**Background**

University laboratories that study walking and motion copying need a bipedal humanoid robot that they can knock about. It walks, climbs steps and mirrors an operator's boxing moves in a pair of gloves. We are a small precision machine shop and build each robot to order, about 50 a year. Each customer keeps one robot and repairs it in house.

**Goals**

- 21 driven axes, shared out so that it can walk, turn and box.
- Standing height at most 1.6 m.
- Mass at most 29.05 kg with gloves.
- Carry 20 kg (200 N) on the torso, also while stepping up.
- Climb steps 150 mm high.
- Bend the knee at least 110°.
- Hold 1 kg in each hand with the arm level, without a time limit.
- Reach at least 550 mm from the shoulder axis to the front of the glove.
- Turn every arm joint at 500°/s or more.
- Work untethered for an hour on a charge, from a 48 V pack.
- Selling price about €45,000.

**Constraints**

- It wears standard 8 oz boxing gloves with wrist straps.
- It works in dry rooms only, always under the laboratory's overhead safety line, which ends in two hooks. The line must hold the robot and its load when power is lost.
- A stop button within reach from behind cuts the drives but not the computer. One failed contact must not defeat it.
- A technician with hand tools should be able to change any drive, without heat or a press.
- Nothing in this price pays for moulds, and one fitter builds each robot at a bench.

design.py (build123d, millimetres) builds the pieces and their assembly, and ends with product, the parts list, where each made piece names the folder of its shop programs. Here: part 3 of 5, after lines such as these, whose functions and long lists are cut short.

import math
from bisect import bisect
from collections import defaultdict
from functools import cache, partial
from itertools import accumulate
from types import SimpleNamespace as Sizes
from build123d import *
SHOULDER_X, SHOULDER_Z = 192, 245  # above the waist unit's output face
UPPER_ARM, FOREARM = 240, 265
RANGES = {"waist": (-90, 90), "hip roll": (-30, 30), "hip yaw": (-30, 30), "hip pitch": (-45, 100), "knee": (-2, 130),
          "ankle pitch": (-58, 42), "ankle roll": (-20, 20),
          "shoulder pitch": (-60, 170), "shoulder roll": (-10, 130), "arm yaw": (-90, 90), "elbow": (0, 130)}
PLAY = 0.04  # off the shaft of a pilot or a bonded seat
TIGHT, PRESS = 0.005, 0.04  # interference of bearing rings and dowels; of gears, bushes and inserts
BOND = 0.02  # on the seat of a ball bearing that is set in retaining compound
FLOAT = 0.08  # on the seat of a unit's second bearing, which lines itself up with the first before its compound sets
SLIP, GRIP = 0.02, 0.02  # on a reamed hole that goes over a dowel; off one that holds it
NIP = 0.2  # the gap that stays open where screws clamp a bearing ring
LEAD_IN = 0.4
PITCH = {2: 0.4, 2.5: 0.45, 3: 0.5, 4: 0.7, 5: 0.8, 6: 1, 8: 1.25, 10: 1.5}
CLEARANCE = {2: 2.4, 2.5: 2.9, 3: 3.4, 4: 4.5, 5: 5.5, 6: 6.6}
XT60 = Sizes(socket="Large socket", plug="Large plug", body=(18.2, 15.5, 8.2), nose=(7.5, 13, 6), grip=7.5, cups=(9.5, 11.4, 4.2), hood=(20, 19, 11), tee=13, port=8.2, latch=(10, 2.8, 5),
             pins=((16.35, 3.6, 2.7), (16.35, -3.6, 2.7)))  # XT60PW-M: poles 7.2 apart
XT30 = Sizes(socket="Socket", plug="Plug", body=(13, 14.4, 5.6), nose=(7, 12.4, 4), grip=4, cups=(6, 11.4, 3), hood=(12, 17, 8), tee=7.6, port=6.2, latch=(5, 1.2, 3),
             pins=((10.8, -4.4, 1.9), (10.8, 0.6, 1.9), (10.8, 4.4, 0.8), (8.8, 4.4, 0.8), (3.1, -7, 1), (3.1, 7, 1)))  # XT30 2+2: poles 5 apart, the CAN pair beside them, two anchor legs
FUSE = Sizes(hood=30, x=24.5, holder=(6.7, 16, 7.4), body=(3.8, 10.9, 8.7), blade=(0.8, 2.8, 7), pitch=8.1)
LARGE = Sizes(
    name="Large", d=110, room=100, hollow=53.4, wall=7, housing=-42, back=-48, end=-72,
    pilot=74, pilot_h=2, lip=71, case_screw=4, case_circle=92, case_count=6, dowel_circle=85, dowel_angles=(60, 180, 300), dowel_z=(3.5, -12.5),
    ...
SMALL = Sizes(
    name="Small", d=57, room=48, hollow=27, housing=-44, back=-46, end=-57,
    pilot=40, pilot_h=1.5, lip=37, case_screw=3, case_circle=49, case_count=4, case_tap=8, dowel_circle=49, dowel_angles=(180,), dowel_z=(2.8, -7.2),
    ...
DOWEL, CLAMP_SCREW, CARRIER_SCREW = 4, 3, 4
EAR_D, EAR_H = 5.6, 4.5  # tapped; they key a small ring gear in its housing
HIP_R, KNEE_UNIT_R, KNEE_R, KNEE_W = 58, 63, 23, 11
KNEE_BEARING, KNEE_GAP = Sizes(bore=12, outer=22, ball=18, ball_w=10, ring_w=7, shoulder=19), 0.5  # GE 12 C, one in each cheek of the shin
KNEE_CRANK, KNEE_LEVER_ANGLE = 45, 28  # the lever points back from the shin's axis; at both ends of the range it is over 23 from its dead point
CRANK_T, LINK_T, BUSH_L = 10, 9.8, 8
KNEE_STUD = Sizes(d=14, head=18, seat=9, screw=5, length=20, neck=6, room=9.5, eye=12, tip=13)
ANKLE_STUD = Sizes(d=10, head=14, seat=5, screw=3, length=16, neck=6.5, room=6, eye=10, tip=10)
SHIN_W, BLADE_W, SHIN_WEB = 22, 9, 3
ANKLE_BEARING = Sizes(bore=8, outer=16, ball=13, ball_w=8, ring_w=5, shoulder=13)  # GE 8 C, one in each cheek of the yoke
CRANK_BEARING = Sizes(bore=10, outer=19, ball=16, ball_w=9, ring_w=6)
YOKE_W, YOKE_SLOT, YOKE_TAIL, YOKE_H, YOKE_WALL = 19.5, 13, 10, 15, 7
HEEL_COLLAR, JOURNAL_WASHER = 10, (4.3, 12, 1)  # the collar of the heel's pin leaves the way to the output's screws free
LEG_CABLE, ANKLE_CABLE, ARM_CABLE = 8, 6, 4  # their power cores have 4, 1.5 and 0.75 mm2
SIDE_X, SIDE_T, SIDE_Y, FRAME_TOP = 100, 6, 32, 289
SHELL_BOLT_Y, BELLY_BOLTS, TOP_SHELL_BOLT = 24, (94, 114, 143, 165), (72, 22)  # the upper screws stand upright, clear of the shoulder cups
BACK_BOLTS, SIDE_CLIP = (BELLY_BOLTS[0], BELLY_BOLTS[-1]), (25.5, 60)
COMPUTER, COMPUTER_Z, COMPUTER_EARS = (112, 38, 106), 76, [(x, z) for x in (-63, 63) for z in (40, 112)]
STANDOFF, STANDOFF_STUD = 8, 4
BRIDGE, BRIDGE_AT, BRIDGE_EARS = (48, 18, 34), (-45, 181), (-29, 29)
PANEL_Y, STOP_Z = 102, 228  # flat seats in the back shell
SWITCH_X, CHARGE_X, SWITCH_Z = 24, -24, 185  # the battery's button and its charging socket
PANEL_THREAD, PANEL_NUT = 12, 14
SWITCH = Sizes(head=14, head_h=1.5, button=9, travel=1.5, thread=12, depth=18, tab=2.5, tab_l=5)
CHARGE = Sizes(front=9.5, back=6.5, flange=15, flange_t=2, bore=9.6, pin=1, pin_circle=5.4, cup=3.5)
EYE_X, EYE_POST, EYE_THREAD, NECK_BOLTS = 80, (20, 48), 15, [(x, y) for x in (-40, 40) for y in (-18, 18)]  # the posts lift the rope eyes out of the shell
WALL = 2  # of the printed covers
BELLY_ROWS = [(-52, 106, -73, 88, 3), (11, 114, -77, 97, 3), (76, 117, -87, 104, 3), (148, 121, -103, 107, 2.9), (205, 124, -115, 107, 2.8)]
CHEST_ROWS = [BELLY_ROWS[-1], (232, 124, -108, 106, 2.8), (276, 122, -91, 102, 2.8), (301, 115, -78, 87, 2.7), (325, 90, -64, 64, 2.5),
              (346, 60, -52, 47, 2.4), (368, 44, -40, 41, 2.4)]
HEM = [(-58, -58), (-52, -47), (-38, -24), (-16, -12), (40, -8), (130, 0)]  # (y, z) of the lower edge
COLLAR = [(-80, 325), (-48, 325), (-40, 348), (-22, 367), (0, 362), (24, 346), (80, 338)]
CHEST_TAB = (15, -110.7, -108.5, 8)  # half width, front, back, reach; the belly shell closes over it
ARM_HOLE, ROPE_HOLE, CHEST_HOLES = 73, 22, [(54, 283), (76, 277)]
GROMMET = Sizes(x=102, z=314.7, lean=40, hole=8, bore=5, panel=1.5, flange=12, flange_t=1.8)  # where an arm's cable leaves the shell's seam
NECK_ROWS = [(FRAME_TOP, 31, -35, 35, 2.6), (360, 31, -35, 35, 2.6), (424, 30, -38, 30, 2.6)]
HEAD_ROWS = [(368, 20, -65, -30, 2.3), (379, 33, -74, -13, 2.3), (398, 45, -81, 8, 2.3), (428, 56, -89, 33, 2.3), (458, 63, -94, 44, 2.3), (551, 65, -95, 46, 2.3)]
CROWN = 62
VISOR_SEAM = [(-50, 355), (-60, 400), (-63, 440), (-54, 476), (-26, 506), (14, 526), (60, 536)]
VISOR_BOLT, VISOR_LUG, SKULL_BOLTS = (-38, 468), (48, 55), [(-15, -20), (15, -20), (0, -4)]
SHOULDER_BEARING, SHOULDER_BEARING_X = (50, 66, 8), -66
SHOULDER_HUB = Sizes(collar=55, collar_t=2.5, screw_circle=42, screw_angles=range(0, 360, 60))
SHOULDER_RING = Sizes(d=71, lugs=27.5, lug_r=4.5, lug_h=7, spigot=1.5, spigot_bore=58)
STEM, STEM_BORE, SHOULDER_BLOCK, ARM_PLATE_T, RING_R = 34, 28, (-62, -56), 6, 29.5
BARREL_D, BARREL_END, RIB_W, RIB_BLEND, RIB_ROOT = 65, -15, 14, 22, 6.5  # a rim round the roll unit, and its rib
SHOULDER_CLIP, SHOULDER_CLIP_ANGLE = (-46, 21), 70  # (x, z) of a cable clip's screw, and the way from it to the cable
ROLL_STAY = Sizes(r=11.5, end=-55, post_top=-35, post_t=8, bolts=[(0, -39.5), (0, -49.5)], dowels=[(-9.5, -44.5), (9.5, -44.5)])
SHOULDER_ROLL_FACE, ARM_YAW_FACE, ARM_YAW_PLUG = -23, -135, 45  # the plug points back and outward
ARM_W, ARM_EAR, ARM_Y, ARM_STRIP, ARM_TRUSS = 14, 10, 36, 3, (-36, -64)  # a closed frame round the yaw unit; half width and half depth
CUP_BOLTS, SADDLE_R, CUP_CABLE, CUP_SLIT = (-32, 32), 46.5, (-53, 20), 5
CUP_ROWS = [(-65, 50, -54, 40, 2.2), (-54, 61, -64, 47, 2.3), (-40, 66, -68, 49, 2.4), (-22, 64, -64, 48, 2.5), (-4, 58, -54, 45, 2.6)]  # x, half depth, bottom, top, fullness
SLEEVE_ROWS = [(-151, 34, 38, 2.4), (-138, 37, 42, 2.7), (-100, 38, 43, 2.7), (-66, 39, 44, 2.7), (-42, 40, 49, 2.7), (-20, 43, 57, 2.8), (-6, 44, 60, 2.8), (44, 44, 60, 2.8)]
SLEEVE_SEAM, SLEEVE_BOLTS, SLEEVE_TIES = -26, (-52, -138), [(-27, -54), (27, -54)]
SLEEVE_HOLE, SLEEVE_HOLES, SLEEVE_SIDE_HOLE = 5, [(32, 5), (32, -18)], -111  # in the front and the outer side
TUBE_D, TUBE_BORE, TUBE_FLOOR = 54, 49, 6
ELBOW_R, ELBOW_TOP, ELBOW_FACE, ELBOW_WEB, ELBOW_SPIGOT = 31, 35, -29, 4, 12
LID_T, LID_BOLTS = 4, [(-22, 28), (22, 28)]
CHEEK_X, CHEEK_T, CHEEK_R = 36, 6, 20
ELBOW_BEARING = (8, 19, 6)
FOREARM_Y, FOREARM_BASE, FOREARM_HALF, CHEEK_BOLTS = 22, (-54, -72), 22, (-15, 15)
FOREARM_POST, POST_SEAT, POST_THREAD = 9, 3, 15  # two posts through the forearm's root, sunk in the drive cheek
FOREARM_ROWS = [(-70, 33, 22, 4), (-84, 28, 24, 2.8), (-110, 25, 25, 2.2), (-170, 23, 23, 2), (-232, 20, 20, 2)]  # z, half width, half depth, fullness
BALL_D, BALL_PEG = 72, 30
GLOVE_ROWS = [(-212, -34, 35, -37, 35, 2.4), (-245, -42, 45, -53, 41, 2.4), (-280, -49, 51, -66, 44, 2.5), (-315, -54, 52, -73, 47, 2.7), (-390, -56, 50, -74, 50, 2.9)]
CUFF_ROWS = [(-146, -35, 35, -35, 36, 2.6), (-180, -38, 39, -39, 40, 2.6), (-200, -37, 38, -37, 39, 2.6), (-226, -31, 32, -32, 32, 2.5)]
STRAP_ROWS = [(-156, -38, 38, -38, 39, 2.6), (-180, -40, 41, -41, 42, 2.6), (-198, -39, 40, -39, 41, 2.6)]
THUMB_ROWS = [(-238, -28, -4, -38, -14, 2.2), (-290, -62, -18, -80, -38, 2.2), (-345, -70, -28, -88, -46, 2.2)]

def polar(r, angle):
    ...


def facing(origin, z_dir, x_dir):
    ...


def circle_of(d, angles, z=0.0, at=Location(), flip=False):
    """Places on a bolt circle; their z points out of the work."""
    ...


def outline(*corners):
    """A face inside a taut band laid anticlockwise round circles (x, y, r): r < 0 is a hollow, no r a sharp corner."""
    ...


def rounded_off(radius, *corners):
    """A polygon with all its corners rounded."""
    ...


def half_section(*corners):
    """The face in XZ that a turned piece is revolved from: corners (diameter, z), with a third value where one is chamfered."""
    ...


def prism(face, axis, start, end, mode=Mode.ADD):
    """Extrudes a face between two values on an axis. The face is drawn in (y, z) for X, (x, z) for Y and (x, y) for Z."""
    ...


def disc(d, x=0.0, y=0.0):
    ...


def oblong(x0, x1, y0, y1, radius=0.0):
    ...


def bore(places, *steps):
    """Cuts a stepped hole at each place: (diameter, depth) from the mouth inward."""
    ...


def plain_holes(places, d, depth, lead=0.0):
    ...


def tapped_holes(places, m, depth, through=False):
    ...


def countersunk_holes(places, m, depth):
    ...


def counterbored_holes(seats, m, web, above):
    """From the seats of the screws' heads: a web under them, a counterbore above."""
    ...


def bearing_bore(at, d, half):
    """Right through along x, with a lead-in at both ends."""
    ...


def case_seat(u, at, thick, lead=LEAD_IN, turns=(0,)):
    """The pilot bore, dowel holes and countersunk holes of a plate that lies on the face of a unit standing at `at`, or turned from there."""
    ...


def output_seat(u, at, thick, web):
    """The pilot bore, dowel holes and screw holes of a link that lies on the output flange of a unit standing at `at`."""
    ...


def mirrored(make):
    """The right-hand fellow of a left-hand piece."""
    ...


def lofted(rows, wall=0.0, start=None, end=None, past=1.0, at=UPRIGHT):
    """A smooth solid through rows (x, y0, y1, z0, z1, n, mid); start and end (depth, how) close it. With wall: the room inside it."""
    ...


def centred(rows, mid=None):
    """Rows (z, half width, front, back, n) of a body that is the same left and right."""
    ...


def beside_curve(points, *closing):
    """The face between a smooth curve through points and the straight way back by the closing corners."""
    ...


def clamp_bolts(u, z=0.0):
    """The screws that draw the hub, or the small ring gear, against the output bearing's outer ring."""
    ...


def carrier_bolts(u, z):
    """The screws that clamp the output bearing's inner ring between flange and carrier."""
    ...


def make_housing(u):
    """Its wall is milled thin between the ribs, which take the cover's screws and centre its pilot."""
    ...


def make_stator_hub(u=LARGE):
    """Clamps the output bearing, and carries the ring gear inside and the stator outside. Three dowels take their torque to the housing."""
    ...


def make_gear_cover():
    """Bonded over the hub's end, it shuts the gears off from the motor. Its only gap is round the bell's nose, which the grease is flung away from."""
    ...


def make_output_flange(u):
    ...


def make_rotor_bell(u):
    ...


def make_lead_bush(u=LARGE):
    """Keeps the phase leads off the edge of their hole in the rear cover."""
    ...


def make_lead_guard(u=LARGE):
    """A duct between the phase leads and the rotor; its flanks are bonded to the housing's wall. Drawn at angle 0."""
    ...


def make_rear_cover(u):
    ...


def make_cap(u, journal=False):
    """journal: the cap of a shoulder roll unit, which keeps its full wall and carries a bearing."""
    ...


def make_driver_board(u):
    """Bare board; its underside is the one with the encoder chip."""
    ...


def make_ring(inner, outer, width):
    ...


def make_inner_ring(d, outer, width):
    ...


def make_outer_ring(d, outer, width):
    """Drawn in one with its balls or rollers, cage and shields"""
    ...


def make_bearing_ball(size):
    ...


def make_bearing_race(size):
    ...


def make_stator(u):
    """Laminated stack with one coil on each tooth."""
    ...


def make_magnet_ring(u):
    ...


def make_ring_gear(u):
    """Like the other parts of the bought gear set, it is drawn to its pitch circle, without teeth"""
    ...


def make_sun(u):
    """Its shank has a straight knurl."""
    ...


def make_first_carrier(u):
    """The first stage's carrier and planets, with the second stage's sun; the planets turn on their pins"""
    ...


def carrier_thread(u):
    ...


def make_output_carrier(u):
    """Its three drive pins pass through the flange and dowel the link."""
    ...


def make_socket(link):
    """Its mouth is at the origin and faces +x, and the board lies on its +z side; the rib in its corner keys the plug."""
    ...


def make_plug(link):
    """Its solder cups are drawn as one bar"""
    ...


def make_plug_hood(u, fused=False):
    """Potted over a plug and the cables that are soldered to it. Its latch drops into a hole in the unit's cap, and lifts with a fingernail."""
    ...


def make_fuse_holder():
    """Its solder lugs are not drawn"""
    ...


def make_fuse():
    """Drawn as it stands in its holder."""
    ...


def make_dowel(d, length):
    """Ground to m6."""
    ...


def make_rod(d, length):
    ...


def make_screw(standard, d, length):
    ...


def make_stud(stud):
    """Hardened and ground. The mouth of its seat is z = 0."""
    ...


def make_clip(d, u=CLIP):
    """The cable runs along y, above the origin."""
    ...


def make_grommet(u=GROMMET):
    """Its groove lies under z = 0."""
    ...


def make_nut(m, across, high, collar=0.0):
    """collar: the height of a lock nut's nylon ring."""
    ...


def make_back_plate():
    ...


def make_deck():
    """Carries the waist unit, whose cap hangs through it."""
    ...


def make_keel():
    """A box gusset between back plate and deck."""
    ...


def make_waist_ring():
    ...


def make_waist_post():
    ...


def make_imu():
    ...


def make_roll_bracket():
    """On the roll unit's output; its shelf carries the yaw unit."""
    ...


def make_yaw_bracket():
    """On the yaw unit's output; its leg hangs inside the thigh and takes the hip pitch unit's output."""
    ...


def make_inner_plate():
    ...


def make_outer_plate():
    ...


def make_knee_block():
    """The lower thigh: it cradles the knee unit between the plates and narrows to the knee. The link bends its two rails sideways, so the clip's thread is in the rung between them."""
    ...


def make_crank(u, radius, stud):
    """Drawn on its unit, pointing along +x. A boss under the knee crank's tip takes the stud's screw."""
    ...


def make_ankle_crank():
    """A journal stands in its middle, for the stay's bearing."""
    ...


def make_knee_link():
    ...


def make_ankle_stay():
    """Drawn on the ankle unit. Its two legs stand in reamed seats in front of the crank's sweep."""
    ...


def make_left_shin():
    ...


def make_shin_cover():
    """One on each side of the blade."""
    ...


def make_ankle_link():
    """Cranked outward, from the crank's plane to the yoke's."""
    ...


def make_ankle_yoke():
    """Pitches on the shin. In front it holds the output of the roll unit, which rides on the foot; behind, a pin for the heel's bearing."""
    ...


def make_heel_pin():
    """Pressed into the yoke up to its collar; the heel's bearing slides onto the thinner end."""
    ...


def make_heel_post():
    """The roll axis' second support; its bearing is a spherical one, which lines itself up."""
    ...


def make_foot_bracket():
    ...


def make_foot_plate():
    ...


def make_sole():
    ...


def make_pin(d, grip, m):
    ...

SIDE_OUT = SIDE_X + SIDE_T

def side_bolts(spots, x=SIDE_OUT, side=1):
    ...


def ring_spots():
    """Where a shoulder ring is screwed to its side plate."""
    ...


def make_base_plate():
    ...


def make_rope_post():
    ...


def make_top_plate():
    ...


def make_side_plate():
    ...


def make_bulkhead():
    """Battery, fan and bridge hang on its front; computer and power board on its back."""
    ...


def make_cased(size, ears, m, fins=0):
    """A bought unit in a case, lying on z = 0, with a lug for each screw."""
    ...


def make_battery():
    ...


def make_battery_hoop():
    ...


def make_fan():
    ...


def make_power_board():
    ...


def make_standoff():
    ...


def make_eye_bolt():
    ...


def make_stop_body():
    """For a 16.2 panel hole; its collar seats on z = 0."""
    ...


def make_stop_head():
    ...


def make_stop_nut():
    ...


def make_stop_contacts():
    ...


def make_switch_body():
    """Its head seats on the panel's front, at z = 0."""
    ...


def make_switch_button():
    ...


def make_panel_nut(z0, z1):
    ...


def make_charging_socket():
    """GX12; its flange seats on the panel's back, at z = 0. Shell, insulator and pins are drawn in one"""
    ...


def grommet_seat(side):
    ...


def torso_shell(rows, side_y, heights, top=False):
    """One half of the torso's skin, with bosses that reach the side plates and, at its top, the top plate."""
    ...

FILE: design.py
def trim_hem():
    prism(beside_curve(HEM, (HEM[-1][0], -100), (HEM[0][0], -100)), "X", -200, 200, Mode.SUBTRACT)


def trim_collar():
    prism(beside_curve(COLLAR[1:], (COLLAR[-1][0], 400), (COLLAR[0][0], 400), COLLAR[0]), "X", -200, 200, Mode.SUBTRACT)
    prism(disc(ARM_HOLE, 0, SHOULDER_Z), "X", -200, 200, Mode.SUBTRACT)
    for side in (-1, 1):
        prism(disc(ROPE_HOLE, side * EYE_X), "Z", FRAME_TOP, 400, Mode.SUBTRACT)
        recess, (hole, panel) = GROMMET.flange + 1, (GROMMET.hole, GROMMET.panel)
        bore([grommet_seat(side)], (recess, -5), (recess, 0), (hole, 0), (hole, panel), (recess, panel), (recess, 5))


def make_belly_shell():
    """Parted from the chest along the crease, to fit the printer"""
    with BuildPart() as shell:
        torso_shell(tuple(BELLY_ROWS), -1, BELLY_BOLTS)
        trim_hem()
    return shell.part


def make_chest_shell():
    with BuildPart() as shell:
        (half, front, back, reach), seam = CHEST_TAB, CHEST_ROWS[0][0]
        torso_shell(tuple(CHEST_ROWS), -1, (), top=True)
        prism(oblong(-half, half, front, back), "Z", seam - reach, seam + 1)
        trim_collar()
        plain_holes([facing((side * x, -120, z), (0, -1, 0), (1, 0, 0)) for x, z in CHEST_HOLES for side in (-1, 1)], 3.5, 60)
    return shell.part


STOP_PLACE, SWITCH_PLACE, CHARGE_PLACE = (facing((x, PANEL_Y, z), (0, 1, 0), (1, 0, 0)) for x, z in ((0, STOP_Z), (SWITCH_X, SWITCH_Z), (CHARGE_X, SWITCH_Z)))


def make_back_shell():
    with BuildPart() as shell:
        torso_shell(tuple(BELLY_ROWS + CHEST_ROWS[1:]), 1, BACK_BOLTS, top=True)
        trim_hem()
        trim_collar()
        for place, recess, hole, high in ((STOP_PLACE, 35, 16.2, 2.5), *((seat, 22, PANEL_THREAD + 0.2, 3.5) for seat in (SWITCH_PLACE, CHARGE_PLACE))):
            prism(disc(recess + 5, place.position.X, place.position.Z), "Y", PANEL_Y - WALL, PANEL_Y + high)
            bore([place], (recess, -10), (recess, 0), (hole, 0), (hole, WALL))
        for z in range(50, 130, 12):  # vents behind the computer
            prism(outline((-36, z, 2), (36, z, 2)), "Y", 60, 130, Mode.SUBTRACT)
    return shell.part


NECK_TOP = NECK_ROWS[-1][0]


def make_neck():
    with BuildPart() as neck:
        add(lofted(centred(NECK_ROWS)))
        prism(oblong(-46, 46, -24, 24, 6), "Z", FRAME_TOP, FRAME_TOP + 4)
        add(lofted(centred(NECK_ROWS), WALL + 0.5).split(Plane.XY.offset(NECK_TOP - 10), Keep.BOTTOM), mode=Mode.SUBTRACT)
        plain_holes([Pos(x, y, FRAME_TOP + 4) for x, y in NECK_BOLTS], CLEARANCE[3], 4)
        plain_holes([Pos(x, y, NECK_TOP) for x, y in SKULL_BOLTS], 2.3, 10)
    return neck.part


@cache
def head_body(wall=0.0):
    return lofted(centred(HEAD_ROWS), wall, end=(CROWN, "dome"), past=-wall)


def visor_side(shift=0.0):
    return beside_curve([(y + shift, z - shift) for y, z in VISOR_SEAM], (VISOR_SEAM[-1][0], 600), (-150, 600), (-150, VISOR_SEAM[0][1]))


def visor_bolts():
    return {side: side_bolts([VISOR_BOLT], VISOR_LUG[1] + 3, side) for side in (-1, 1)}


def make_skull():
    """The matt rear of the head; a floor inside it sits on the neck."""
    with BuildPart() as skull:
        with BuildPart(mode=Mode.PRIVATE) as inside:
            prism(oblong(-80, 80, -46, 80), "Z", NECK_TOP, NECK_TOP + 3)
            for side in (-1, 1):
                prism(disc(11, *VISOR_BOLT), "X", side * VISOR_LUG[1], side * 80)
            add(head_body(WALL / 2), mode=Mode.INTERSECT)
        prism(beside_curve([(y + 0.15, z - 0.15) for y, z in VISOR_SEAM], (VISOR_SEAM[-1][0], VISOR_SEAM[0][1])), "X", -100, 100)
        add(head_body(), mode=Mode.INTERSECT)
        add(head_body(WALL), mode=Mode.SUBTRACT)
        add(inside.part)
        add(lofted(centred([(z, w + 0.6, front - 3, back + 3, n) for z, w, front, back, n in NECK_ROWS])), mode=Mode.SUBTRACT)
        plain_holes([Pos(x, y, NECK_TOP + 3) for x, y in SKULL_BOLTS], CLEARANCE[3], 3)
        counterbored_holes(sum(visor_bolts().values(), []), 3, 3, 20)
    return skull.part


def make_visor():
    """The glossy face; two lugs reach back inside the skull."""
    with BuildPart() as visor:
        with BuildPart(mode=Mode.PRIVATE) as lugs:
            for side in (-1, 1):
                prism(oblong(-110, VISOR_BOLT[0] + 6, VISOR_BOLT[1] - 6, VISOR_BOLT[1] + 6), "X", side * VISOR_LUG[0], side * VISOR_LUG[1])
            add(head_body(WALL / 2), mode=Mode.INTERSECT)
        prism(visor_side(-0.15), "X", -100, 100)
        add(head_body(), mode=Mode.INTERSECT)
        add(head_body(WALL), mode=Mode.SUBTRACT)
        add(lugs.part)
        plain_holes([p * Pos(0, 0, -3) for p in sum(visor_bolts().values(), [])], 2.3, 7)
    return visor.part


# ================================================================ arm; left-hand pieces have the torso toward -x
PITCH_SEAT = facing((SIDE_X - SHOULDER_X, 0, 0), (1, 0, 0), (0, 0, -1))
SHOULDER_ROLL_UNIT = facing((0, SHOULDER_ROLL_FACE, 0), (0, -1, 0), (-1, 0, 0))
SHOULDER_SEAT = facing((SHOULDER_BEARING_X, 0, 0), (1, 0, 0), (0, 1, 0))  # the main bearing's outer face
ROLL_SEAT = SHOULDER_ROLL_UNIT * Rot(0, 0, 90)
ARM_YAW_UNIT = facing((0, 0, ARM_YAW_FACE), (0, 0, -1), (0, 1, 0))
ELBOW_UNIT = facing((ELBOW_FACE, 0, 0), (-1, 0, 0), (0, 0, -1))
ARM_FRONT = SHOULDER_ROLL_FACE - SMALL.rise - ARM_EAR
ELBOW_END = ELBOW_FACE - SMALL.end + 0.5


def cup_bolts():
    return [facing((CUP_ROWS[0][0], y, 0), (-1, 0, 0), (0, 1, 0)) for y in CUP_BOLTS]


def hub_bolts(at=Location()):
    return circle_of(SHOULDER_HUB.screw_circle, SHOULDER_HUB.screw_angles, -SHOULDER_BEARING[2] - SHOULDER_HUB.collar_t, at, flip=True)


def shoulder_hub_section():
    (d, _, wide), u = SHOULDER_BEARING, SHOULDER_HUB
    return half_section((STEM, -NIP, LEAD_IN), (d + TIGHT, -NIP, LEAD_IN), (d + TIGHT, -wide), (u.collar, -wide), (u.collar, -wide - u.collar_t), (STEM, -wide - u.collar_t))

def make_shoulder_hub():
    """Carries the main bearing's inner ring, and draws it against the bracket's collar."""
    with BuildPart() as hub:
        revolve(shoulder_hub_section(), Axis.Z)
        countersunk_holes(hub_bolts(), 3, SHOULDER_BEARING[2] + SHOULDER_HUB.collar_t)
    return hub.part


def make_shoulder_ring():
    """Stands on the side plate's spigot. The main bearing's outer ring is bonded in the same bore, once the bracket is on its flange."""
    with BuildPart() as ring:
        u, end = SHOULDER_RING, SHOULDER_X + SHOULDER_BEARING_X
        prism(disc(u.d, 0, SHOULDER_Z), "X", SIDE_OUT, end)
        prism(outline(*(c for y, z in ring_spots() for c in ((y, z, u.lug_r), (0, SHOULDER_Z, u.d / 2)))), "X", SIDE_OUT, SIDE_OUT + u.lug_h)
        with Locations(((SIDE_OUT + end) / 2, 0, 0)):
            bearing_bore((0, SHOULDER_Z), SHOULDER_BEARING[1] + FLOAT, (end - SIDE_OUT) / 2)
        tapped_holes(side_bolts(ring_spots(), SIDE_OUT + u.lug_h), 4, u.lug_h, through=True)
    return ring.part


def shoulder_clip_holes():
    return [facing((SHOULDER_CLIP[0], SHOULDER_ROLL_FACE, side * SHOULDER_CLIP[1]), (0, 1, 0), (1, 0, 0)) for side in (-1, 1)]


def make_shoulder_bracket():
    """From the pitch unit's output to the roll unit's face. A rim round that unit, and a rib from it to the block, take a punch's bending."""
    with BuildPart() as bracket:
        (back, front), plate, half, r = SHOULDER_BLOCK, SHOULDER_ROLL_FACE - ARM_PLATE_T, SHOULDER_HUB.collar / 2, BARREL_D / 2
        prism(disc(STEM - PLAY), "X", SIDE_X + SMALL.rise - SHOULDER_X, back)
        chamfer(bracket.edges().sort_by(Axis.X)[0], LEAD_IN)
        prism(disc(2 * half), "X", SHOULDER_BEARING_X, back)
        prism(outline((0, 0, half), (plate, RIB_W), (CUP_BOLTS[0], 0, 4), (plate, -RIB_W), (0, 0, half), (CUP_BOLTS[1], 0, 4)), "X", back, front)
        for wide, end in ((half, SHOULDER_ROLL_FACE), (RIB_W, BARREL_END + RIB_ROOT)):
            y = wide + RIB_BLEND
            x = -math.sqrt((r + RIB_BLEND) ** 2 - y ** 2) - 0.5
            prism(outline((front, wide), (front, -wide), (x, -y, -RIB_BLEND), (0, 0, r), (x, y, -RIB_BLEND)), "Y", plate, end)
        for z in (-RIB_W - RIB_ROOT, RIB_W + RIB_ROOT):
            prism(oblong(front, front + RIB_ROOT, *sorted((0, z))).cut(disc(2 * RIB_ROOT, front + RIB_ROOT, z)), "Y", plate, BARREL_END + RIB_ROOT)
        prism(oblong(front, BARREL_D, BARREL_END, BARREL_D, RIB_ROOT), "Z", -BARREL_D, BARREL_D, Mode.SUBTRACT)
        plain_holes([SHOULDER_ROLL_UNIT * Pos(0, 0, SHOULDER_ROLL_FACE - BARREL_END) * Rot(180, 0, 0)], SMALL.d + 0.4, BARREL_END - SHOULDER_ROLL_FACE, LEAD_IN)
        case_seat(SMALL, SHOULDER_ROLL_UNIT, ARM_PLATE_T)
        prism(disc(STEM_BORE), "X", SIDE_X + SMALL.rise + SMALL.out_web - SHOULDER_X, front + RIB_ROOT, Mode.SUBTRACT)
        output_seat(SMALL, PITCH_SEAT, SMALL.out_web, SMALL.out_web)
        tapped_holes([p * Pos(0, 0, -SHOULDER_BEARING[2] - SHOULDER_HUB.collar_t) for p in hub_bolts(SHOULDER_SEAT)], 3, 7)
        tapped_holes([p * Pos(0, 0, CUP_ROWS[0][0] - back) for p in cup_bolts()], 3, front - back, through=True)
        tapped_holes(shoulder_clip_holes(), 4, ARM_PLATE_T, through=True)
    return bracket.part


def make_shoulder_cup():
    """Turns with the pitch axis; its rim is a saddle round the sleeve's barrel."""
    with BuildPart() as cup:
        rows, base = [(x, -y, y, low, high, n) for x, y, low, high, n in CUP_ROWS], SHOULDER_BLOCK[0]
        add(lofted(rows, at=Plane.XY).cut(lofted(rows, WALL, at=Plane.XY).split(Plane.YZ.offset(base), Keep.TOP)))
        prism(outline((0, 0, SADDLE_R), (-17, -80, SADDLE_R - 3), (70, -80), (58, 54, SADDLE_R - 3)), "Y", -100, 100, Mode.SUBTRACT)
        prism(disc(SHOULDER_HUB.collar + 0.6), "X", -80, base, Mode.SUBTRACT)
        countersunk_holes(cup_bolts(), 3, base - CUP_ROWS[0][0])
        for y in (-CUP_CABLE[1], CUP_CABLE[1]):  # the arm's cable is laid into the front one, through its slit
            prism(outline(*((CUP_CABLE[0] + x, y, 4) for x in (-3, 3))), "Z", 20, 80, Mode.SUBTRACT)
            prism(oblong(CUP_CABLE[0], 0, y - CUP_SLIT / 2, y + CUP_SLIT / 2), "Z", 20, 80, Mode.SUBTRACT)
    return cup.part


def sleeve_bolts(above=0):
    return [facing((0, y - above, z), (0, -1, 0), (1, 0, 0)) for y, z in zip((ARM_FRONT, -ARM_Y), SLEEVE_BOLTS)]


def sleeve_ties(y):
    return [facing((x, y, z), (0, -1, 0), (1, 0, 0)) for x, z in SLEEVE_TIES]


def stay_holes(spots, y=ARM_Y):
    return [facing((x, y, z), (0, 1, 0), (1, 0, 0)) for x, z in spots]


def make_roll_stay():
    """As thick as its bearing's outer ring, which is bonded in once the stay is screwed down."""
    with BuildPart() as stay:
        u, thick = ROLL_STAY, ANKLE_BEARING.ring_w
        prism(outline((0, 0, u.r), (3 - ARM_W, u.post_top, 3), (3 - ARM_W, u.end + 3, 3), (ARM_W - 3, u.end + 3, 3), (ARM_W - 3, u.post_top, 3)), "Y", ARM_Y, ARM_Y + thick)
        plain_holes(stay_holes([(0, 0)], ARM_Y + thick), ANKLE_BEARING.outer + FLOAT, thick, LEAD_IN)
        plain_holes([p * Rot(180, 0, 0) for p in stay_holes(u.dowels)], DOWEL + SLIP, thick, LEAD_IN)
        countersunk_holes(stay_holes(u.bolts, ARM_Y + thick), 4, thick)
    return stay.part


def make_arm_bracket():
    """An ear on the roll unit's output, a triangle under that unit, a post for the roll stay, and a strip before and behind the yaw unit, down to its shelf."""
    with BuildPart() as bracket:
        (high, low), shelf, face, inner, r = ARM_TRUSS, ARM_YAW_FACE - ARM_PLATE_T, ARM_FRONT + ARM_EAR, ARM_Y - ARM_STRIP, 4.2
        post, top = ARM_Y - ROLL_STAY.post_t, ROLL_STAY.post_top
        prism(outline((ARM_FRONT, ARM_W), (ARM_FRONT, low + 8), (-ARM_Y, low - 6), (-ARM_Y, shelf), (ARM_Y, shelf), (ARM_Y, top), (post, top), (post - r, low + 12, -r),
                      (face + r, high + r, -r), (face, ARM_W)), "X", -ARM_W, ARM_W)
        prism(outline((0, 0, ARM_W), (-ARM_W, shelf), (ARM_W, shelf)), "Y", ARM_FRONT, ARM_Y, Mode.INTERSECT)
        prism(outline((0, 0, RING_R), (ARM_W, ARM_Y), (-ARM_W, ARM_Y), (0, 0, RING_R), (-ARM_W, -ARM_Y), (ARM_W, -ARM_Y)), "Z", shelf, ARM_YAW_FACE)
        prism(oblong(-inner, inner, ARM_YAW_FACE, low, r), "X", -ARM_W, ARM_W, Mode.SUBTRACT)
        prism(rounded_off(r, (face - 2, low + ARM_STRIP), (inner - 15, low + ARM_STRIP), (face - 2, high - 3)), "X", -ARM_W, ARM_W, Mode.SUBTRACT)
        output_seat(SMALL, ROLL_SEAT, ARM_EAR, ARM_EAR)
        case_seat(SMALL, ARM_YAW_UNIT * Rot(0, 0, ARM_YAW_PLUG), ARM_PLATE_T, lead=0, turns=(0, -2 * ARM_YAW_PLUG))  # no tool reaches this edge; the unit's pilot has the lead-in
        tapped_holes(sleeve_bolts()[:1], 3, ARM_EAR - 2, through=True)
        tapped_holes(sleeve_bolts()[1:], 3, 6)
        tapped_holes(stay_holes(ROLL_STAY.bolts), 4, ROLL_STAY.post_t + 2, through=True)
        plain_holes(stay_holes(ROLL_STAY.dowels), DOWEL - GRIP, ROLL_STAY.post_t, LEAD_IN)
    return bracket.part


@cache
def sleeve_body(wall=0.0):
    return lofted([(z, -x, x, -y, y, n) for z, x, y, n in SLEEVE_ROWS], wall, end=(SLEEVE_ROWS[-1][1], "cushion"))


@cache
def sleeve():
    """The upper arm's cover before it is parted, with the slot in which the shoulder bracket swings."""
    with BuildPart() as cover:
        with BuildPart(mode=Mode.PRIVATE) as bosses:
            for seat in sleeve_bolts():
                prism(disc(11, 0, seat.position.Z), "Y", -80, seat.position.Y)
            for x, z in SLEEVE_TIES:
                prism(outline((x, z, 5), (2 * x, z, 5)), "Y", -80, SLEEVE_SEAM + 14)
        add(sleeve_body().cut(sleeve_body(WALL).cut(bosses.part)))
        low, high = RANGES["shoulder roll"]
        slot = outline((0, 0), *(polar(90, 180 - a) for a in (high + 46, 100, 30, low - 37)))
        prism(slot, "Y", SHOULDER_ROLL_FACE - ARM_PLATE_T - 1.5, BARREL_END + 1.5, Mode.SUBTRACT)
        counterbored_holes(sleeve_bolts(3), 3, 3, 30)
        plain_holes([facing((x, -60, z), (0, -1, 0), (1, 0, 0)) for x, z in SLEEVE_HOLES], SLEEVE_HOLE, 24)
        plain_holes(side_bolts([(0, SLEEVE_SIDE_HOLE)], 45), SLEEVE_HOLE, 15)
    return cover.part


def make_left_sleeve_front():
    with BuildPart() as cover:
        add(sleeve())
        split(bisect_by=Plane.XZ.offset(-SLEEVE_SEAM), keep=Keep.TOP)
        counterbored_holes(sleeve_ties(SLEEVE_SEAM - 3), 3, 3, 30)
    return cover.part


def make_left_sleeve_back():
    with BuildPart() as cover:
        add(sleeve())
        split(bisect_by=Plane.XZ.offset(-SLEEVE_SEAM), keep=Keep.BOTTOM)
        plain_holes(sleeve_ties(SLEEVE_SEAM), 2.3, 14)
    return cover.part


TUBE_TOP = ARM_YAW_FACE - SMALL.rise
TUBE_END = ELBOW_TOP - UPPER_ARM


def tube_bolts(z, angles=range(45, 360, 90), r=TUBE_D / 2):
    return [Pos(0, 0, z + ELBOW_SPIGOT / 2) * Rot(0, 0, a) * facing((r, 0, 0), (1, 0, 0), (0, 0, 1)) for a in angles]


def tube_dowels(z, r=TUBE_D / 2):
    """Two dowels take the yaw torque from the tube to the elbow"""
    return tube_bolts(z, (0, 180), r)


def tube_section():
    floor, waist = TUBE_TOP - TUBE_FLOOR, TUBE_D - 2
    return half_section((SMALL.spigot, TUBE_TOP, LEAD_IN), (waist, TUBE_TOP, 0.5), (waist, TUBE_END + 24), (TUBE_D, TUBE_END + 23), (TUBE_D, TUBE_END, 0.5),
                        (TUBE_BORE, TUBE_END, LEAD_IN), (TUBE_BORE, floor), (SMALL.spigot, floor))


def make_arm_tube():
    with BuildPart() as tube:
        revolve(tube_section(), Axis.Z)
        output_seat(SMALL, ARM_YAW_UNIT, TUBE_FLOOR, TUBE_FLOOR)
        plain_holes(tube_bolts(TUBE_END), CLEARANCE[3], 4)
        plain_holes(tube_dowels(TUBE_END), DOWEL + SLIP, 4)
    return tube.part


def lid_bolts(x):
    return side_bolts(LID_BOLTS, x)


def elbow_outline():
    return outline((0, 0, ELBOW_R), (TUBE_D / 2 + 1, ELBOW_TOP), (-TUBE_D / 2 - 1, ELBOW_TOP))


def make_elbow_housing():
    with BuildPart() as housing:
        prism(elbow_outline(), "X", ELBOW_FACE - ELBOW_WEB, ELBOW_END)
        prism(disc(TUBE_BORE - PLAY), "Z", ELBOW_TOP, ELBOW_TOP + ELBOW_SPIGOT)
        chamfer(housing.edges().sort_by(Axis.Z)[-1], LEAD_IN)
        plain_holes([Pos(0, 0, ELBOW_TOP + ELBOW_SPIGOT)], TUBE_BORE - 12, ELBOW_SPIGOT + 3)
        prism(disc(SMALL.d + 0.4), "X", ELBOW_FACE, ELBOW_END, Mode.SUBTRACT)
        prism(oblong(-50, 50, -50, -12), "X", ELBOW_END - 12, ELBOW_END, Mode.SUBTRACT)  # lays the plug free
        case_seat(SMALL, ELBOW_UNIT, ELBOW_WEB)
        tapped_holes(lid_bolts(ELBOW_END), 3, 7.5)
        tapped_holes(tube_bolts(ELBOW_TOP, r=TUBE_BORE / 2), 3, 6.5, through=True)
        plain_holes(tube_dowels(ELBOW_TOP, TUBE_BORE / 2), DOWEL - GRIP, 6.5)
    return housing.part


def make_elbow_lid():
    """Closes the housing; its journal carries the forearm's outer cheek."""
    with BuildPart() as lid:
        prism(outline((0, 0, 14), *((y, z, 6) for y, z in LID_BOLTS[::-1])), "X", ELBOW_END, ELBOW_END + LID_T)
        prism(disc(ELBOW_BEARING[0] + 3), "X", ELBOW_END, CHEEK_X)
        prism(disc(ELBOW_BEARING[0] + TIGHT), "X", CHEEK_X, CHEEK_X + CHEEK_T)
        chamfer(lid.edges().sort_by(Axis.X)[-1], LEAD_IN)
        plain_holes([facing((CHEEK_X + CHEEK_T, 0, 0), (1, 0, 0), (0, 1, 0))], 4, CHEEK_X + CHEEK_T - ELBOW_END)
        countersunk_holes(lid_bolts(ELBOW_END + LID_T), 3, LID_T)
    return lid.part


def cheek_bolts(side, x=CHEEK_X + CHEEK_T):
    return side_bolts([(FOREARM_Y + y, sum(FOREARM_BASE) / 2) for y in CHEEK_BOLTS], x, side)


def cheek(side):
    low = FOREARM_BASE[1] + 3
    front, back = FOREARM_Y - FOREARM_HALF + 3, FOREARM_Y + FOREARM_HALF - 3
    prism(outline((0, 0, CHEEK_R), (front, low, 3), (back, low, 3), (back - 5, FOREARM_BASE[0] + 8, 8)), "X", side * CHEEK_X, side * (CHEEK_X + CHEEK_T))
    plain_holes(cheek_bolts(side), CLEARANCE[5], CHEEK_T)


def make_left_drive_cheek():
    with BuildPart() as plate:
        cheek(-1)
        output_seat(SMALL, ELBOW_UNIT, CHEEK_T, CHEEK_T)
        plain_holes(cheek_bolts(1, -CHEEK_X), FOREARM_POST + SLIP, POST_SEAT, LEAD_IN)
    return plate.part


def make_idler_cheek():
    with BuildPart() as plate:
        cheek(1)
        with Locations((CHEEK_X + CHEEK_T / 2, 0, 0)):
            bearing_bore((0, 0), ELBOW_BEARING[1] + BOND, CHEEK_T / 2)
    return plate.part


BALL_AT = Pos(0, FOREARM_Y, -FOREARM)
WRIST_Z = FOREARM_ROWS[-1][0]


def make_forearm():
    with BuildPart() as arm:
        rows = [(z, -x, x, FOREARM_Y - y, FOREARM_Y + y, n) for z, x, y, n in FOREARM_ROWS]
        add(lofted(rows))
        prism(oblong(-CHEEK_X, CHEEK_X, FOREARM_Y - FOREARM_HALF - 1, FOREARM_Y + FOREARM_HALF + 1, 3), "Z", *FOREARM_BASE)
        prism(disc(BALL_PEG, 0, FOREARM_Y), "Z", -FOREARM, WRIST_Z)
        room = [(2 * y - 2 * WALL - 1, FOREARM_BASE[0] - z) for z, _, y, _ in FOREARM_ROWS]
        bore([Pos(0, FOREARM_Y, FOREARM_BASE[0])], (room[0][0], 0), *room[:-1], (room[-1][0], room[-1][1] - 6))
        plain_holes(cheek_bolts(1, CHEEK_X), FOREARM_POST + 0.2, 2 * CHEEK_X)
        bore([BALL_AT * Rot(180, 0, 0)], (7 - PRESS, 0), (7 - PRESS, 10), (6.5, 10), (6.5, FOREARM + WRIST_Z + 6))
    return arm.part


POST_LENGTH = 2 * CHEEK_X + POST_SEAT


def forearm_post_section():
    return half_section((0, 0), (FOREARM_POST, 0, 0.6), (FOREARM_POST, POST_LENGTH, 0.6), (0, POST_LENGTH))


def forearm_post_ends():
    return [Rot(180, 0, 0), Pos(0, 0, POST_LENGTH)]


def make_forearm_post():
    with BuildPart() as post:
        revolve(forearm_post_section(), Axis.Z)
        tapped_holes(forearm_post_ends(), 5, POST_THREAD)
    return post.part


def make_ball():
    with BuildPart() as ball:
        Sphere(BALL_D / 2)
        prism(disc(BALL_D), "Z", FOREARM + WRIST_Z, BALL_D, Mode.SUBTRACT)
        bore([Location()], (BALL_PEG, -BALL_D), (BALL_PEG, 0), (6.6, 0), (6.6, 8), (13, 8), (13, BALL_D))
    return ball.part


def make_left_glove():
    """Fist, thumb, cuff and strap; the ball fills its palm."""
    with BuildPart() as glove:
        add(lofted(GLOVE_ROWS, start=(48, "dome")))
        add(lofted(CUFF_ROWS))
        add(lofted(STRAP_ROWS))
        add(lofted(THUMB_ROWS, start=(24, "dome")))
        with Locations((0, 0, -FOREARM)):
            add(Solid.revolve(half_section((0, -BALL_D / 2 - 4), (BALL_D / 2, -BALL_D / 2 - 4), (BALL_D - 2, -16), (BALL_D - 2, 16), (52, 34), (52, 140), (0, 140)), 360, Axis.Z), mode=Mode.SUBTRACT)
    return glove.part


# ================================================================ the pieces
AL6061, AL7075, AL5052 = "aluminium 6061-T6", "aluminium 7075-T6", "aluminium 5052-H32"
BRIGHT, BLACK, GREY, BLACK_PAINT = "aluminium", "#1b1c1f anodised aluminium", "#55585e anodised aluminium", "#1b1c1f paint"
MAKE, PIECES = {}, {}


def made(name, make, material, finish):
    MAKE[name], PIECES[name] = cache(make), {"folder": name.lower().replace(" ", "_"), "material": material, "finish": finish}


def bought(name, make, what, material=None, finish=None, grams=None, threads=None):
    given = {"bought": what, "material": material, "finish": finish, "grams": grams, "threads": threads}
    MAKE[name], PIECES[name] = cache(make), {key: value for key, value in given.items() if value}


def thread(male, d, z0, z1, fine=1, at=Location()):
    x, y = round(at.position.X, 3), round(at.position.Y, 3)
    return {"male": male, "d": d, "pitch": PITCH.get(d, fine), "from": [x, y, z0], "to": [x, y, z1]}


def bearing(name, what, size, grams=None):
    for ring, make, share in (("inner", make_inner_ring, 0.28), ("outer", make_outer_ring, 0.72)):
        bought(f"{name} {ring} ring", partial(make, *size), what, *(("bearing steel", "ground steel", round(grams * share, 1)) if grams else ()))


def list_unit(u, motor, static, grams):
    n, gears = u.name, f"two-stage planetary reducer set {u.ring} mm, {u.ratio}:1, {u.peak} N m peak, ground, with knurled sun shank"
    for part, make, material, finish in (("housing", make_housing, AL6061, BLACK), ("rear cover", make_rear_cover, AL6061, BLACK), ("cap", make_cap, AL6061, BLACK),
                                         ("output flange", make_output_flange, AL7075, BRIGHT), ("rotor bell", make_rotor_bell, AL7075, BRIGHT),
                                         ("driver board", make_driver_board, "FR4", "green")):
        made(f"{n} {part}", partial(make, u), material, finish)
    bought(f"{n} stator", partial(make_stator, u), motor, "laminated silicon steel, copper windings", "copper", grams[0])
    bought(f"{n} magnet ring", partial(make_magnet_ring, u), motor, "steel ring with neodymium magnets", "nickel", grams[1])
    threads = {"output carrier": [thread(False, CARRIER_SCREW, *carrier_thread(u), at=p) for p in carrier_bolts(u, 0)],
               "ring gear": [thread(False, CLAMP_SCREW, u.ring_z[1] + EAR_H, u.ring_z[1], at=p) for p in clamp_bolts(u) if u is SMALL]}
    for part, make, mass in zip(("ring gear", "sun", "first carrier", "output carrier"), (make_ring_gear, make_sun, make_first_carrier, make_output_carrier), grams[2:]):
        bought(f"{n} {part}", partial(make, u), gears, "case-hardened steel", "steel", mass, threads.get(part))
    bearing(f"{n} output bearing", "crossed roller bearing {} x {} x {}, ".format(*u.bearing) + static, u.bearing, grams[6])
    bought(f"{n} encoder magnet", partial(make_rod, *u.target), "encoder magnet {} x {}, N35, magnetised across its diameter".format(*u.target), "neodymium", "nickel", grams[7])
    made(f"{u.link.plug} hood", partial(make_plug_hood, u), "PA12", "black plastic")


list_unit(LARGE, "frameless outer-rotor motor 90 x 14, 48 V, 2.8 N m at 21 A, 8.4 N m peak at 62 A, 3400 rpm", "sealed, full complement, 11.7 kN static", (270, 135, 96, 9, 68, 118, 98, 1.2))
list_unit(SMALL, "frameless outer-rotor motor 41 x 10, 48 V, 0.47 N m at 4 A, 1.25 N m peak at 11 A, 4000 rpm", "sealed, 3.8 kN static", (62, 35, 44, 2, 23, 33, 50, 0.4))
made("Roll cap", partial(make_cap, SMALL, journal=True), AL7075, BLACK)
made("Stator hub", make_stator_hub, AL6061, BRIGHT)
made("Gear cover", make_gear_cover, AL6061, BRIGHT)
made("Lead guard", make_lead_guard, "PA12", "white plastic")
bearing("Large rotor bearing", "BEARING 6802", LARGE.rotor_bearing)
bearing("Small rotor bearing", "double-row angular contact ball bearing 30/6, 6 x 17 x 9", SMALL.rotor_bearing, 9)
ROTOR_SPACER = LARGE.rotor_span - 2 * LARGE.rotor_bearing[2]
bought("Rotor spacer", partial(make_ring, 15.1, 17.5, ROTOR_SPACER), f"precision spacer ring 15 x 17.5 x {ROTOR_SPACER}", "steel", "steel")
bought("Lead bush", make_lead_bush, "insulating shoulder washer {} x {} x 2.6, flange {}".format(*LARGE.lead_bush), "PA66", "white plastic", 0.1)
bought("Light pipe", partial(make_rod, 3 + 2 * PRESS, 11.5), "press-in light pipe 3 x 11.5", "PC", "#19e070 plastic", 0.1)
bought("Socket", partial(make_socket, XT30), "XT30 2+2 board socket, keyed, 15 A, 30 A peak", "PA6", "black plastic", 2)
bought("Plug", partial(make_plug, XT30), "XT30 2+2 cable plug, keyed, 15 A, 30 A peak", "PA6", "black plastic", 2)
bought("Large socket", partial(make_socket, XT60), "XT60PW-M board socket, keyed, 30 A, 60 A peak", "PA6", "black plastic", 4)
bought("Large plug", partial(make_plug, XT60), "XT60-F cable plug, keyed, 30 A, 60 A peak", "PA6", "black plastic", 4)

for name, make in (("Back plate", make_back_plate), ("Deck", make_deck), ("Keel", make_keel), ("Waist ring", make_waist_ring), ("Waist post", make_waist_post),
                   ("Roll bracket", make_roll_bracket), ("Yaw bracket", make_yaw_bracket), ("Inner thigh plate", make_inner_plate), ("Outer thigh plate", make_outer_plate),
                   ("Knee block", make_knee_block), ("Knee crank", partial(make_crank, LARGE, KNEE_CRANK, KNEE_STUD)), ("Knee link", make_knee_link),
                   ("Left shin", make_left_shin), ("Right shin", partial(mirrored, make_left_shin)), ("Ankle crank", make_ankle_crank), ("Ankle stay", make_ankle_stay),
                   ("Ankle link", make_ankle_link), ("Ankle yoke", make_ankle_yoke), ("Foot bracket", make_foot_bracket), ("Foot plate", make_foot_plate),
                   ("Heel post", make_heel_post), ("Shoulder bracket", make_shoulder_bracket), ("Shoulder hub", make_shoulder_hub), ("Shoulder ring", make_shoulder_ring),
                   ("Arm bracket", make_arm_bracket), ("Roll stay", make_roll_stay), ("Forearm post", make_forearm_post)):
    made(name, make, AL7075, BRIGHT)
for name, make in (("Base plate", make_base_plate), ("Top plate", make_top_plate), ("Side plate", make_side_plate), ("Bulkhead", make_bulkhead), ("Rope post", make_rope_post),
                   ("Arm tube", make_arm_tube), ("Elbow housing", make_elbow_housing), ("Elbow lid", make_elbow_lid)):
    made(name, make, AL6061, BRIGHT)
for name, make in (("Left drive cheek", make_left_drive_cheek), ("Right drive cheek", partial(mirrored, make_left_drive_cheek)), ("Idler cheek", make_idler_cheek)):
    made(name, make, AL6061, GREY)
for name, make, finish in (("Belly shell", make_belly_shell, "#b9bcc1 paint"), ("Chest shell", make_chest_shell, "#b9bcc1 paint"), ("Back shell", make_back_shell, "#b9bcc1 paint"),
                           ("Neck", make_neck, "#26272b plastic"), ("Skull", make_skull, "#26272b plastic"), ("Visor", make_visor, "#111214 paint"),
                           ("Shoulder cup", make_shoulder_cup, BLACK_PAINT), ("Left sleeve front", make_left_sleeve_front, BLACK_PAINT), ("Left sleeve back", make_left_sleeve_back, BLACK_PAINT),
                           ("Right sleeve front", partial(mirrored, make_left_sleeve_front), BLACK_PAINT), ("Right sleeve back", partial(mirrored, make_left_sleeve_back), BLACK_PAINT),
                           ("Forearm", make_forearm, "#3a3c41 plastic")):
    made(name, make, "PA12", finish)
made("Shin cover", make_shin_cover, AL5052, BLACK)
made("Battery hoop", make_battery_hoop, AL5052, BRIGHT)
made("Sole", make_sole, "rubber NR", "black rubber")
made("Power board", make_power_board, "FR4", "green")
FORKS = {"Knee": (KNEE_BEARING, KNEE_W, KNEE_GAP), "Ankle": (ANKLE_BEARING, BLADE_W, YOKE_SLOT - BLADE_W)}  # bearing, half the eye, gap to the fork
PINS = {joint: (size.bore, 2 * (half + gap + size.ball_w), size.bore - 2) for joint, (size, half, gap) in FORKS.items()}  # diameter, grip, thread
for name, size, static, grams in (("Knee", KNEE_BEARING, 28.5, (5, 8)), ("Ankle", ANKLE_BEARING, 14.6, (3, 4)), ("Crank", CRANK_BEARING, 21.6, (5, 6))):
    what = f"spherical plain bearing GE {size.bore} C, {size.bore} x {size.outer} x {size.ball_w}, ISO 12240-1, {static} kN static"
    for ring, make, mass in zip(("inner", "outer"), (make_bearing_ball, make_bearing_race), grams):
        bought(f"{name} bearing {ring} ring", partial(make, size), what, "bearing steel", "ground steel", mass)
for joint, stud, nut in (("Knee", KNEE_STUD, (16, 8.4, 3)), ("Ankle", ANKLE_STUD, (10, 5.2, 1.8))):
    (d, grip, m), gap = PINS[joint], FORKS[joint][2]
    made(f"{joint} pin", partial(make_pin, d, grip, m), "alloy steel 42CrMo4", "blackened steel")
    PIECES[f"{joint} pin"]["threads"] = [thread(True, m, -grip, -grip - 1.3 * m)]
    bought(f"{joint} nut", partial(make_nut, m, *nut), f"ISO7040 M{m}")
    bought(f"{joint} shim", partial(make_ring, d + 0.1, d + 3, gap), f"precision spacer ring {d} x {d + 3} x {gap:g}", "steel", "steel")
    made(f"{joint} stud", partial(make_stud, stud), "alloy steel 42CrMo4", "ground steel")
    bought(f"{joint} bush", partial(make_ring, stud.d + 0.02, stud.d + 2 + PRESS, BUSH_L), f"wrapped composite bush {stud.d} x {stud.d + 2} x {BUSH_L}, ISO 3547", "mild steel strip with sintered bronze and PTFE lining", "tin-plated steel")
made("Heel pin", make_heel_pin, "alloy steel 42CrMo4", "ground steel")
bought("Journal washer", partial(make_ring, *JOURNAL_WASHER), "large washer M4, {} x {} x {}".format(*JOURNAL_WASHER), "steel", "steel")
CLIPS = {ANKLE_CABLE: "Cable clip", LEG_CABLE: "Large cable clip", ARM_CABLE: "Small cable clip"}
for d, name in CLIPS.items():
    bought(name, partial(make_clip, d), f"nylon P-clip {d} mm, 10 wide, M4, black", "PA6", "black plastic", round(0.35 + 0.05 * d, 2))
    PIECES[name]["flexible"] = True
bought("Grommet", make_grommet, f"rubber grommet for an {GROMMET.hole} mm hole, {GROMMET.hole} x {GROMMET.bore}, {GROMMET.panel} mm panel", "rubber", "black rubber", 0.5)
made("Fuse hood", partial(make_plug_hood, LARGE, fused=True), "PA12", "black plastic")
bought("Fuse holder", make_fuse_holder, "holder for a mini blade fuse, {} x {} x {}, with solder lugs, 20 A".format(*FUSE.holder), "PA66", "black plastic", 1.3)

bought("Ankle fuse", make_fuse, "mini blade fuse 15 A 58 V", "PA66", "blue plastic", 0.6)
bearing("Shoulder bearing", "crossed roller bearing {} x {} x {}, sealed, full complement, 9.8 kN static".format(*SHOULDER_BEARING), SHOULDER_BEARING, 84)
bearing("Elbow bearing", "BEARING 698", ELBOW_BEARING)
bought("Battery", make_battery, "lithium-ion battery pack 13S2P 21700, 48 V 9 Ah 430 Wh, with keyed XT90 lead, separate charging lead, socket for its switch, "
       "80 A fuse, high-side protection board and thermistor, 90 A continuous", "cells in an ABS case", "#20406a plastic", 2120)
bought("Computer", partial(make_cased, COMPUTER, [(x, z - COMPUTER_Z) for x, z in COMPUTER_EARS], 3, 11), "embedded computer 12 V 28 W with Wi-Fi and EtherCAT port", "aluminium", "#303236 paint", 380)
bought("Bridge", partial(make_cased, BRIDGE, [(x, 0) for x in BRIDGE_EARS], 3), "EtherCAT to 4 x CAN bridge module 12 V 2 W, with two analogue inputs, two logic outputs and one open-drain output for 24 V", "aluminium", "#303236 paint", 40)
bought("Fan", make_fan, "axial fan 40 x 40 x 10, 12 V 1 W", "PBT", "black plastic", 14)
bought("Inertial sensor", make_imu, "nine-axis inertial sensor module 48 V 0.3 W, CAN", "aluminium", "#303236 paint", 10)
bought("Standoff", make_standoff, f"male-female hexagon standoff M3 x {STANDOFF} + {STANDOFF_STUD}, 5.5 across flats, brass", "brass", "brass", 1.7, [thread(True, 3, 0, -STANDOFF_STUD), thread(False, 3, STANDOFF, 2)])
bought("Rope eye", make_eye_bolt, "eye bolt M8, 140 kg, steel C15E, zinc-plated", "forged steel C15E", "zinc steel", 47, [thread(True, 8, 0, -13)])
STOP = "emergency stop button 16 mm, 30 mm head, twist release, 2 NC"
bought("Stop button body", make_stop_body, STOP, "PA6", "black plastic", 5, [thread(True, 16, -9.5, -0.5)])
bought("Stop button head", make_stop_head, STOP, "PA6", "red plastic", 6)
bought("Stop button nut", make_stop_nut, STOP, "PA6", "grey plastic", 1.5, [thread(False, 16, -5.9, -2)])
bought("Stop button contacts", make_stop_contacts, STOP, "PA6", "grey plastic", 5)
PUSH, GX12 = "panel push button 12 mm, latching, flush, 2 A", "charging socket GX12 with its nut, two poles, 125 V 5 A"
bought("Switch body", make_switch_body, PUSH, "stainless steel 304", "stainless steel", 5, [thread(True, PANEL_THREAD, 0, -SWITCH.thread, 0.75)])
bought("Switch button", make_switch_button, PUSH, "stainless steel 304", "stainless steel", 0.8)
bought("Switch nut", partial(make_panel_nut, -WALL - 3, -WALL), PUSH, "nickel brass", "nickel", 1.1, [thread(False, PANEL_THREAD, -WALL, -WALL - 3, 0.75)])
bought("Charging socket", make_charging_socket, GX12, "zinc alloy, nickel plated", "nickel", 6, [thread(True, PANEL_THREAD, 0, CHARGE.front)])
bought("Charging socket nut", partial(make_panel_nut, WALL, WALL + 2), GX12, "brass, nickel plated", "nickel", 1, [thread(False, PANEL_THREAD, WALL, WALL + 2)])
bought("Insert", partial(mirror, make_ring(6, 7, 10), Plane.XY), "INSERT M6x10")
bought("Ball end", make_ball, "foam rubber ball end 72 with socket 30", "foam rubber", "black rubber", 70)
bought("Left glove", make_left_glove, "boxing glove 8 oz, left, with wrist strap", "foam in synthetic leather", "#141518 plastic", 227)
bought("Right glove", partial(mirrored, make_left_glove), "boxing glove 8 oz, right, with wrist strap", "foam in synthetic leather", "#141518 plastic", 227)

# ================================================================ where each copy stands, what moves it, and the order of assembly
PLACES, BODIES = defaultdict(list), defaultdict(list, pelvis=[])
JOINS, JOINTS, STOPS, LOOPS, COUPLES, DRIVES, TOOLS, CABLES, ORDER = [], [], [], [], [], [], [], [], []
UP, DOWN, FRONT, BACK = (0, 0, 1), (0, 0, -1), (0, -1, 0), (0, 1, 0)
SCREW_NAMES = {"ISO4762": "Cap screw M", "ISO10642": "Countersunk screw M", "ISO7380": "Button screw M", "TAPPING": "Tapping screw "}


def point(frame, *at):
    return [round(v, 4) for v in (frame * Pos(*at)).position]


def heading(frame, way):
    return [round(v, 6) for v in ((frame * Pos(*way)).position - frame.position).normalized()]


def put(piece, place, body):
    PLACES[piece].append(place)
    BODIES[body].append(name := f"{piece}-{len(PLACES[piece])}")
    return name


def copies(piece):
    return [place * MAKE[piece]() for place in PLACES[piece]]


def fit(steps, names, frame=None, way=UP, travel=60, path=None):
    """One step of the order: the copies come from `way`, or back along `path`, both seen in the frame."""
    step = {"put": [names] if isinstance(names, str) else list(names)}
    if path:
        step["path"] = [[round(a - b, 4) for a, b in zip(point(frame, *move), frame.position)] for move in path]
    elif frame:
        step.update({"from": heading(frame, way), "travel": travel})
    steps.append(step)
    return names


def group(name, steps):
    ORDER.append({"group": name, "steps": steps})
    return "@" + name


def screws(steps, standard, d, length, frame, seats, body, beside=None):
    """beside: where they come from, in the frame, if the way along their axis is short."""
    # Every screw and stud that goes into metal is set with medium threadlocker, which no join names
    piece = f"{SCREW_NAMES[standard]}{d}x{length}"
    if piece not in PIECES:
        bought(piece, partial(make_screw, standard, d, length), f"{standard} {'M' * (standard != 'TAPPING')}{d}x{length}", finish="blackened steel")
    lift = tuple(Vector(heading(seats[0], UP)) * (length + 8))
    fit(steps, [put(piece, frame * seat, body) for seat in seats], frame * seats[0] if not beside else frame, UP, length + 2, beside and [lift, beside])


def dowels(steps, d, length, frame, seats, body, held_by):
    """Pressed in along the seats' z, until their far ends stand there."""
    piece = f"Dowel {d}x{length}"
    if piece not in PIECES:
        bought(piece, partial(make_dowel, d, length), f"hardened dowel pin {d} m6 x {length}, steel, ISO 8734", "hardened steel", "ground steel")
    pins = fit(steps, [put(piece, frame * seat, body) for seat in seats], frame * seats[0], UP, length + 2)
    JOINS.extend([pin, held_by, "press"] for pin in pins)
    return pins


def hinge(name, on, moves, frame, axis, pose=0.0, limits=None):
    """Lists the joint, and gives the frame of the body that it moves."""
    JOINTS.append({"name": name, "type": "hinge", "on": on, "moves": moves, "at": point(frame, 0, 0, 0), "axis": heading(frame, axis),
                   **({"range": [limit - pose for limit in limits]} if limits else {})})
    return frame * Location((0, 0, 0), axis, pose)


def rings(name, place, inner_body, outer_body):
    return [put(f"{name} inner ring", place, inner_body), put(f"{name} outer ring", place, outer_body)]
